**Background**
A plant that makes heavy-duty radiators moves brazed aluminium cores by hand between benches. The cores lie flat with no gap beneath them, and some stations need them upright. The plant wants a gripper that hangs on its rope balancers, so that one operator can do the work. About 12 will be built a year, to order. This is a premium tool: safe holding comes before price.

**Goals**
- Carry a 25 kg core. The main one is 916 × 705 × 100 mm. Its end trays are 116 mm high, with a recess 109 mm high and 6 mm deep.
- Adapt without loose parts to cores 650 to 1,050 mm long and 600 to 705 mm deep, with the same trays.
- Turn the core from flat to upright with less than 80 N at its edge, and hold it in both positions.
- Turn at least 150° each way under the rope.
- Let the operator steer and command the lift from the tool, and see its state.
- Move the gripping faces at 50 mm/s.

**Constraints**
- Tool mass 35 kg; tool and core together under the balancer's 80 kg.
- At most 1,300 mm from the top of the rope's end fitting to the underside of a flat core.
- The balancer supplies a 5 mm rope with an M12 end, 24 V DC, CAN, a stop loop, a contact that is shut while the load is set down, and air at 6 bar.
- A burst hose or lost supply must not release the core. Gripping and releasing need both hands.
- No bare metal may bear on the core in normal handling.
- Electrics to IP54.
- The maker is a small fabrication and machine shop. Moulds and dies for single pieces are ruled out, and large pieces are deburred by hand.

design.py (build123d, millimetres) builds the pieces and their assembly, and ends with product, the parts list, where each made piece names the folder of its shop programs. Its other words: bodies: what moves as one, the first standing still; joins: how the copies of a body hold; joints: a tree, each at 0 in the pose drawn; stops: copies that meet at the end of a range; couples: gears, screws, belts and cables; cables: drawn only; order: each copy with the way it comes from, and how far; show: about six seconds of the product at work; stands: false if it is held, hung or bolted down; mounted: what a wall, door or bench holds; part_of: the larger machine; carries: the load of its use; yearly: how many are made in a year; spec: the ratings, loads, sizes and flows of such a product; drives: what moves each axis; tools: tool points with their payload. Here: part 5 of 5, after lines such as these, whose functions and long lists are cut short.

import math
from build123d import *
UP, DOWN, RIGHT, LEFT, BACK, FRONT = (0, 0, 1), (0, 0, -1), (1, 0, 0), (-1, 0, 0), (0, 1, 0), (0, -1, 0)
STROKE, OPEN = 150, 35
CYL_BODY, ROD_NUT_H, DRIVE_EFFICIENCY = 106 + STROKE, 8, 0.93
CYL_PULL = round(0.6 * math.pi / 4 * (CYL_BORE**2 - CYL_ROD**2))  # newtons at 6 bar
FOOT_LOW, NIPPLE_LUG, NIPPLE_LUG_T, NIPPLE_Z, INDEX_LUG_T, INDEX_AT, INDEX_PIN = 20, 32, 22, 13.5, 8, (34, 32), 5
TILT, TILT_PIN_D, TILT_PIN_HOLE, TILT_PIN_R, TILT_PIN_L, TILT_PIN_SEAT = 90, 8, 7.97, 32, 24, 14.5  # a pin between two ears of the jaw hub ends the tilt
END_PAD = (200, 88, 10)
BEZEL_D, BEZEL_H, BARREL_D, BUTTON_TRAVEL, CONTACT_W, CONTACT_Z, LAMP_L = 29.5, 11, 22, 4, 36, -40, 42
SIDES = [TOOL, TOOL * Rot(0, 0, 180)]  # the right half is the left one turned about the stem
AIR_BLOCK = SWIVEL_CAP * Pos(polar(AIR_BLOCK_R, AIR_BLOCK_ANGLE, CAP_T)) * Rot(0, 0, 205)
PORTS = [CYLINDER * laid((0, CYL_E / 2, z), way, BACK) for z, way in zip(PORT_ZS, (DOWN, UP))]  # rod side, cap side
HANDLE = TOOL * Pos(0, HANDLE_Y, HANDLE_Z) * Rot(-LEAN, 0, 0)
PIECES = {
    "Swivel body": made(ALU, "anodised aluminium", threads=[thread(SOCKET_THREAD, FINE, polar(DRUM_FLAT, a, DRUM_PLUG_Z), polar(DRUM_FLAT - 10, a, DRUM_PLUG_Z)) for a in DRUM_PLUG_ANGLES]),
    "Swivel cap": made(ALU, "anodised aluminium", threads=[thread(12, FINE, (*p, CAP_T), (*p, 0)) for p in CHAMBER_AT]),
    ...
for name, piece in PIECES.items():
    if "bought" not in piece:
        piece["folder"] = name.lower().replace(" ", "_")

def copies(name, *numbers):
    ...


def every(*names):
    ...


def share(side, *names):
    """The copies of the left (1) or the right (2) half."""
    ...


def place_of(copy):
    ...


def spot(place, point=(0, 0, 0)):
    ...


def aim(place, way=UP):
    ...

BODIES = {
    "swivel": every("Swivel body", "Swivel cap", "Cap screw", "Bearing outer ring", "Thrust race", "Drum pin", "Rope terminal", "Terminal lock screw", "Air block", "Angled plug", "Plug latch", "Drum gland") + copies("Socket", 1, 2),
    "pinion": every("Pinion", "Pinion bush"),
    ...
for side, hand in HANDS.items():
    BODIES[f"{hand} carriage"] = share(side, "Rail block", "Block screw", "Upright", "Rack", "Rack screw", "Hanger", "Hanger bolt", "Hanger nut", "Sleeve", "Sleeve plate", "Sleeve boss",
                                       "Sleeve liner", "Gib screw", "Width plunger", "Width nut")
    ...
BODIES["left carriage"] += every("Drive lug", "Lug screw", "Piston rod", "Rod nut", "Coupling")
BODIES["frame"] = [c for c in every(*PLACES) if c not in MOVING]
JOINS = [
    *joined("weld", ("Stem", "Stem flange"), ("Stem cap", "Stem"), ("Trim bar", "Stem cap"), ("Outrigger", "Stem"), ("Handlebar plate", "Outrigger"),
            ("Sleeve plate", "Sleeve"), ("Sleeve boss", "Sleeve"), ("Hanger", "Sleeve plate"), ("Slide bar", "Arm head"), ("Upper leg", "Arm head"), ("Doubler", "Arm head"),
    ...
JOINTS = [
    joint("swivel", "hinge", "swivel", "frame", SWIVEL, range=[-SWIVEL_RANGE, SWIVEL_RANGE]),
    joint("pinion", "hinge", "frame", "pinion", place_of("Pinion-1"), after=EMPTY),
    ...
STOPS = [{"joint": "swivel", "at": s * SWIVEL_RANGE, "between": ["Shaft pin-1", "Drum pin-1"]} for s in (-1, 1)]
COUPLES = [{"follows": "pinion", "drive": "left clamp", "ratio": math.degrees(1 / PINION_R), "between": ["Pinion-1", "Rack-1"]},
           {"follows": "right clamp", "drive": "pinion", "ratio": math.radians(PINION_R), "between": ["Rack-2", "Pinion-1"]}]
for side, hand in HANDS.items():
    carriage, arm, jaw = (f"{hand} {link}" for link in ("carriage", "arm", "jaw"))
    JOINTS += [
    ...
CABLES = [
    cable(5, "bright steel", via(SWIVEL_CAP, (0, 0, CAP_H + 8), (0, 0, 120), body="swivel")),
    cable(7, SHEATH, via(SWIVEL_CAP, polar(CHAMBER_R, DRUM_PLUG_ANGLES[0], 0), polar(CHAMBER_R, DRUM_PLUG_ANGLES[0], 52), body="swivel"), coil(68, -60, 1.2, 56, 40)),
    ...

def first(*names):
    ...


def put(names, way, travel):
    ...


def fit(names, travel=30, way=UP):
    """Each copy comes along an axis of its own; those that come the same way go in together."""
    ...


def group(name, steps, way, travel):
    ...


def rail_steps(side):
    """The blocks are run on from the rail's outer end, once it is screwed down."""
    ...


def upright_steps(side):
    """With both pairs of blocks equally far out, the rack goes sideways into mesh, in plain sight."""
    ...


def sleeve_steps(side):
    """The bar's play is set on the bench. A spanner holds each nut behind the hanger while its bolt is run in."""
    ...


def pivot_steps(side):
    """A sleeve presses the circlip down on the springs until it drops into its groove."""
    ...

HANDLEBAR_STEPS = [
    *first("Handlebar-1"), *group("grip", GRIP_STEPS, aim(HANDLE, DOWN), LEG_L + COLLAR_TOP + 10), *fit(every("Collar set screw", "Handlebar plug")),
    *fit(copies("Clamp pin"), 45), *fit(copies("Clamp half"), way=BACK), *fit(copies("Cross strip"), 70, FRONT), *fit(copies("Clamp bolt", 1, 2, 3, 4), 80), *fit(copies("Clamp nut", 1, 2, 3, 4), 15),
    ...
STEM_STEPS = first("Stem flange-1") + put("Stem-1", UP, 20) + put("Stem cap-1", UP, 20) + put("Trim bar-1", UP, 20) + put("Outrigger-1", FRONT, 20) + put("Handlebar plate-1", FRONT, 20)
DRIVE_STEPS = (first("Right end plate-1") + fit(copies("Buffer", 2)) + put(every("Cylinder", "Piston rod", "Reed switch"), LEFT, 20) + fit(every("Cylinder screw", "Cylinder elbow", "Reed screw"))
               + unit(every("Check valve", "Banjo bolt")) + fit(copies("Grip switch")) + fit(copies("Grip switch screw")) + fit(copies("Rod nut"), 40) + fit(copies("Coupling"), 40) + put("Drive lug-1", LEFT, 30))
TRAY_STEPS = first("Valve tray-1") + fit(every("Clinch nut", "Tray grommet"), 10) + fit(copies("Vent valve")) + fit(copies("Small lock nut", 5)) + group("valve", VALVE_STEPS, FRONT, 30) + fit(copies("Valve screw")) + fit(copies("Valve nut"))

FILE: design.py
SWIVEL_STEPS = [
    *first("Swivel body-1"), *put("Drum pin-1", DOWN, 20), *put("Bearing outer ring-1, Bearing inner ring-1", DOWN, 25),
    *group("swivel shaft", first("Swivel shaft-1") + fit(copies("Shaft pin")), DOWN, 60),  # a sleeve through the web's bore backs the inner ring while the shaft is pressed in
    *put("Thrust race-1", UP, 35), *put("Thrust shaft washer-1", UP, 35), *put("Swivel shim-1", UP, 30),
    *put("Bearing outer ring-2, Bearing inner ring-2", UP, 25), *put("Shaft nut-1", UP, 20), *put("Swivel cap-1", UP, 15),
    *fit(every("Cap screw", "Rope terminal", "Air block") + copies("Drum gland", 3, 4) + copies("Socket", 1, 2)), *fit(every("Angled plug", "Plug latch", "Terminal lock screw")), *fit(copies("Drum gland", 1, 2)),
]
ORDER = [
    *first("Beam-1"), *rail_steps(1), *rail_steps(2), *group("pinion", first("Pinion-1") + put("Pinion bush-1", DOWN, 25), DOWN, 20), *fit(copies("Pinion axle"), 50),
    *group("drive", DRIVE_STEPS, DOWN, 70), *fit(share(2, "End screw")), *group("left end", first("Left end plate-1") + fit(copies("Buffer", 1)), LEFT, 30), *fit(share(1, "End screw")),
    *upright_steps(1), *fit(copies("Lug screw")), *upright_steps(2), *sleeve_steps(1), *sleeve_steps(2),
    *fit(copies("Housing cover"), 80, FRONT), *fit(copies("Cover screw")), *group("valve tray", TRAY_STEPS, UP, 20), *fit(copies("Tray screw")),
    *group("stem", STEM_STEPS, UP, 160), *fit(copies("Flange screw")),
    *group("upper cover", first("Upper cover-1") + fit(copies("Grommet")), FRONT, 130), *fit(copies("Upper cover screw")),
    *pivot_steps(1), *pivot_steps(2),
    *group("handlebar", HANDLEBAR_STEPS, aim(HANDLE, FRONT), 150), *fit(copies("Top clamp bolt"), 80), {"put": ["Cable tie-1"], "in_place": "tied"},
    *group("swivel", SWIVEL_STEPS, UP, 40), *fit(copies("Cross bolt"), 70), *fit(every("Cross spacer", "Earth screw")), *fit(copies("Cross nut")),
    *put("Core-1", FRONT, 600),
]

PAYLOAD = 25
LOCKS = ("left tilt handle", "right tilt handle")
product = {
    "name": "Radiator core gripper",
    "yearly": 12,
    "part_of": "INDEVA Liftronic rope balancer",
    "stands": False,
    "mounted": ["Rope terminal-1"],  # it hangs on the rope, which twists before the swivel's stop takes much torque
    "pieces": PIECES,
    "bodies": BODIES,
    "joins": JOINS,
    "joints": JOINTS,
    "stops": STOPS,
    "couples": COUPLES,
    # The jaws share the pull, 460 N each after friction. The brake is the air that the check valve traps in the cylinder when the valve centres
    "drives": [{"joint": "left clamp", "by": ["Cylinder-1", "Piston rod-1"], "rated": round(DRIVE_EFFICIENCY * CYL_PULL), "peak": CYL_PULL, "speed": 50, "brake": True}],
    # The tool point rides with the left jaw: the middle of its pad's face, where the tilt axis meets the core at any width
    "tools": [{"on": "End pad-1", "at": spot(place_of("End pad-1"), (0, 0, END_PAD[2])), "payload_kg": PAYLOAD}],
    "cables": CABLES,
    "order": ORDER,
    "carries": [{"on": copies("End pad"), "newtons": round(9.81 * PAYLOAD)}],
    "spec": {"grams": 35000,
             "volts": 24, "ip": 54, "loads": [{"on": pad, "newtons": CYL_PULL / 2, "way": aim(side, LEFT)} for pad, side in zip(copies("End pad"), SIDES)],
             "flows": [{"of": "air", "bar": 6, "in": spot(AIR_BLOCK, (-8, 0, 10)), "out": spot(PORTS[0], (0, 0, -8)), "bore": 2.5}]},
    "show": [
        {"move": {"swivel": 50, **dict.fromkeys(LOCKS, INDEX_PIN)}, "seconds": 1},
        {"move": {"left tilt": TILT, "right tilt": TILT, "core.turn": TILT}, "seconds": 1.3},
        {"move": {"swivel": 0, "left tilt": 0, "right tilt": 0, "core.turn": 0}, "seconds": 1.3},
        {"move": {"button 2": BUTTON_TRAVEL, "button 3": BUTTON_TRAVEL, **dict.fromkeys(LOCKS, 0)}, "seconds": 0.2},
        {"move": {"left clamp": -OPEN}, "seconds": 0.7},
        {"move": {"core.slide": 600, "button 2": 0}, "seconds": 0.8},
        {"move": {"button 1": BUTTON_TRAVEL}, "seconds": 0.2},
        {"move": {"left clamp": 60}, "seconds": 1.4},
    ],
}
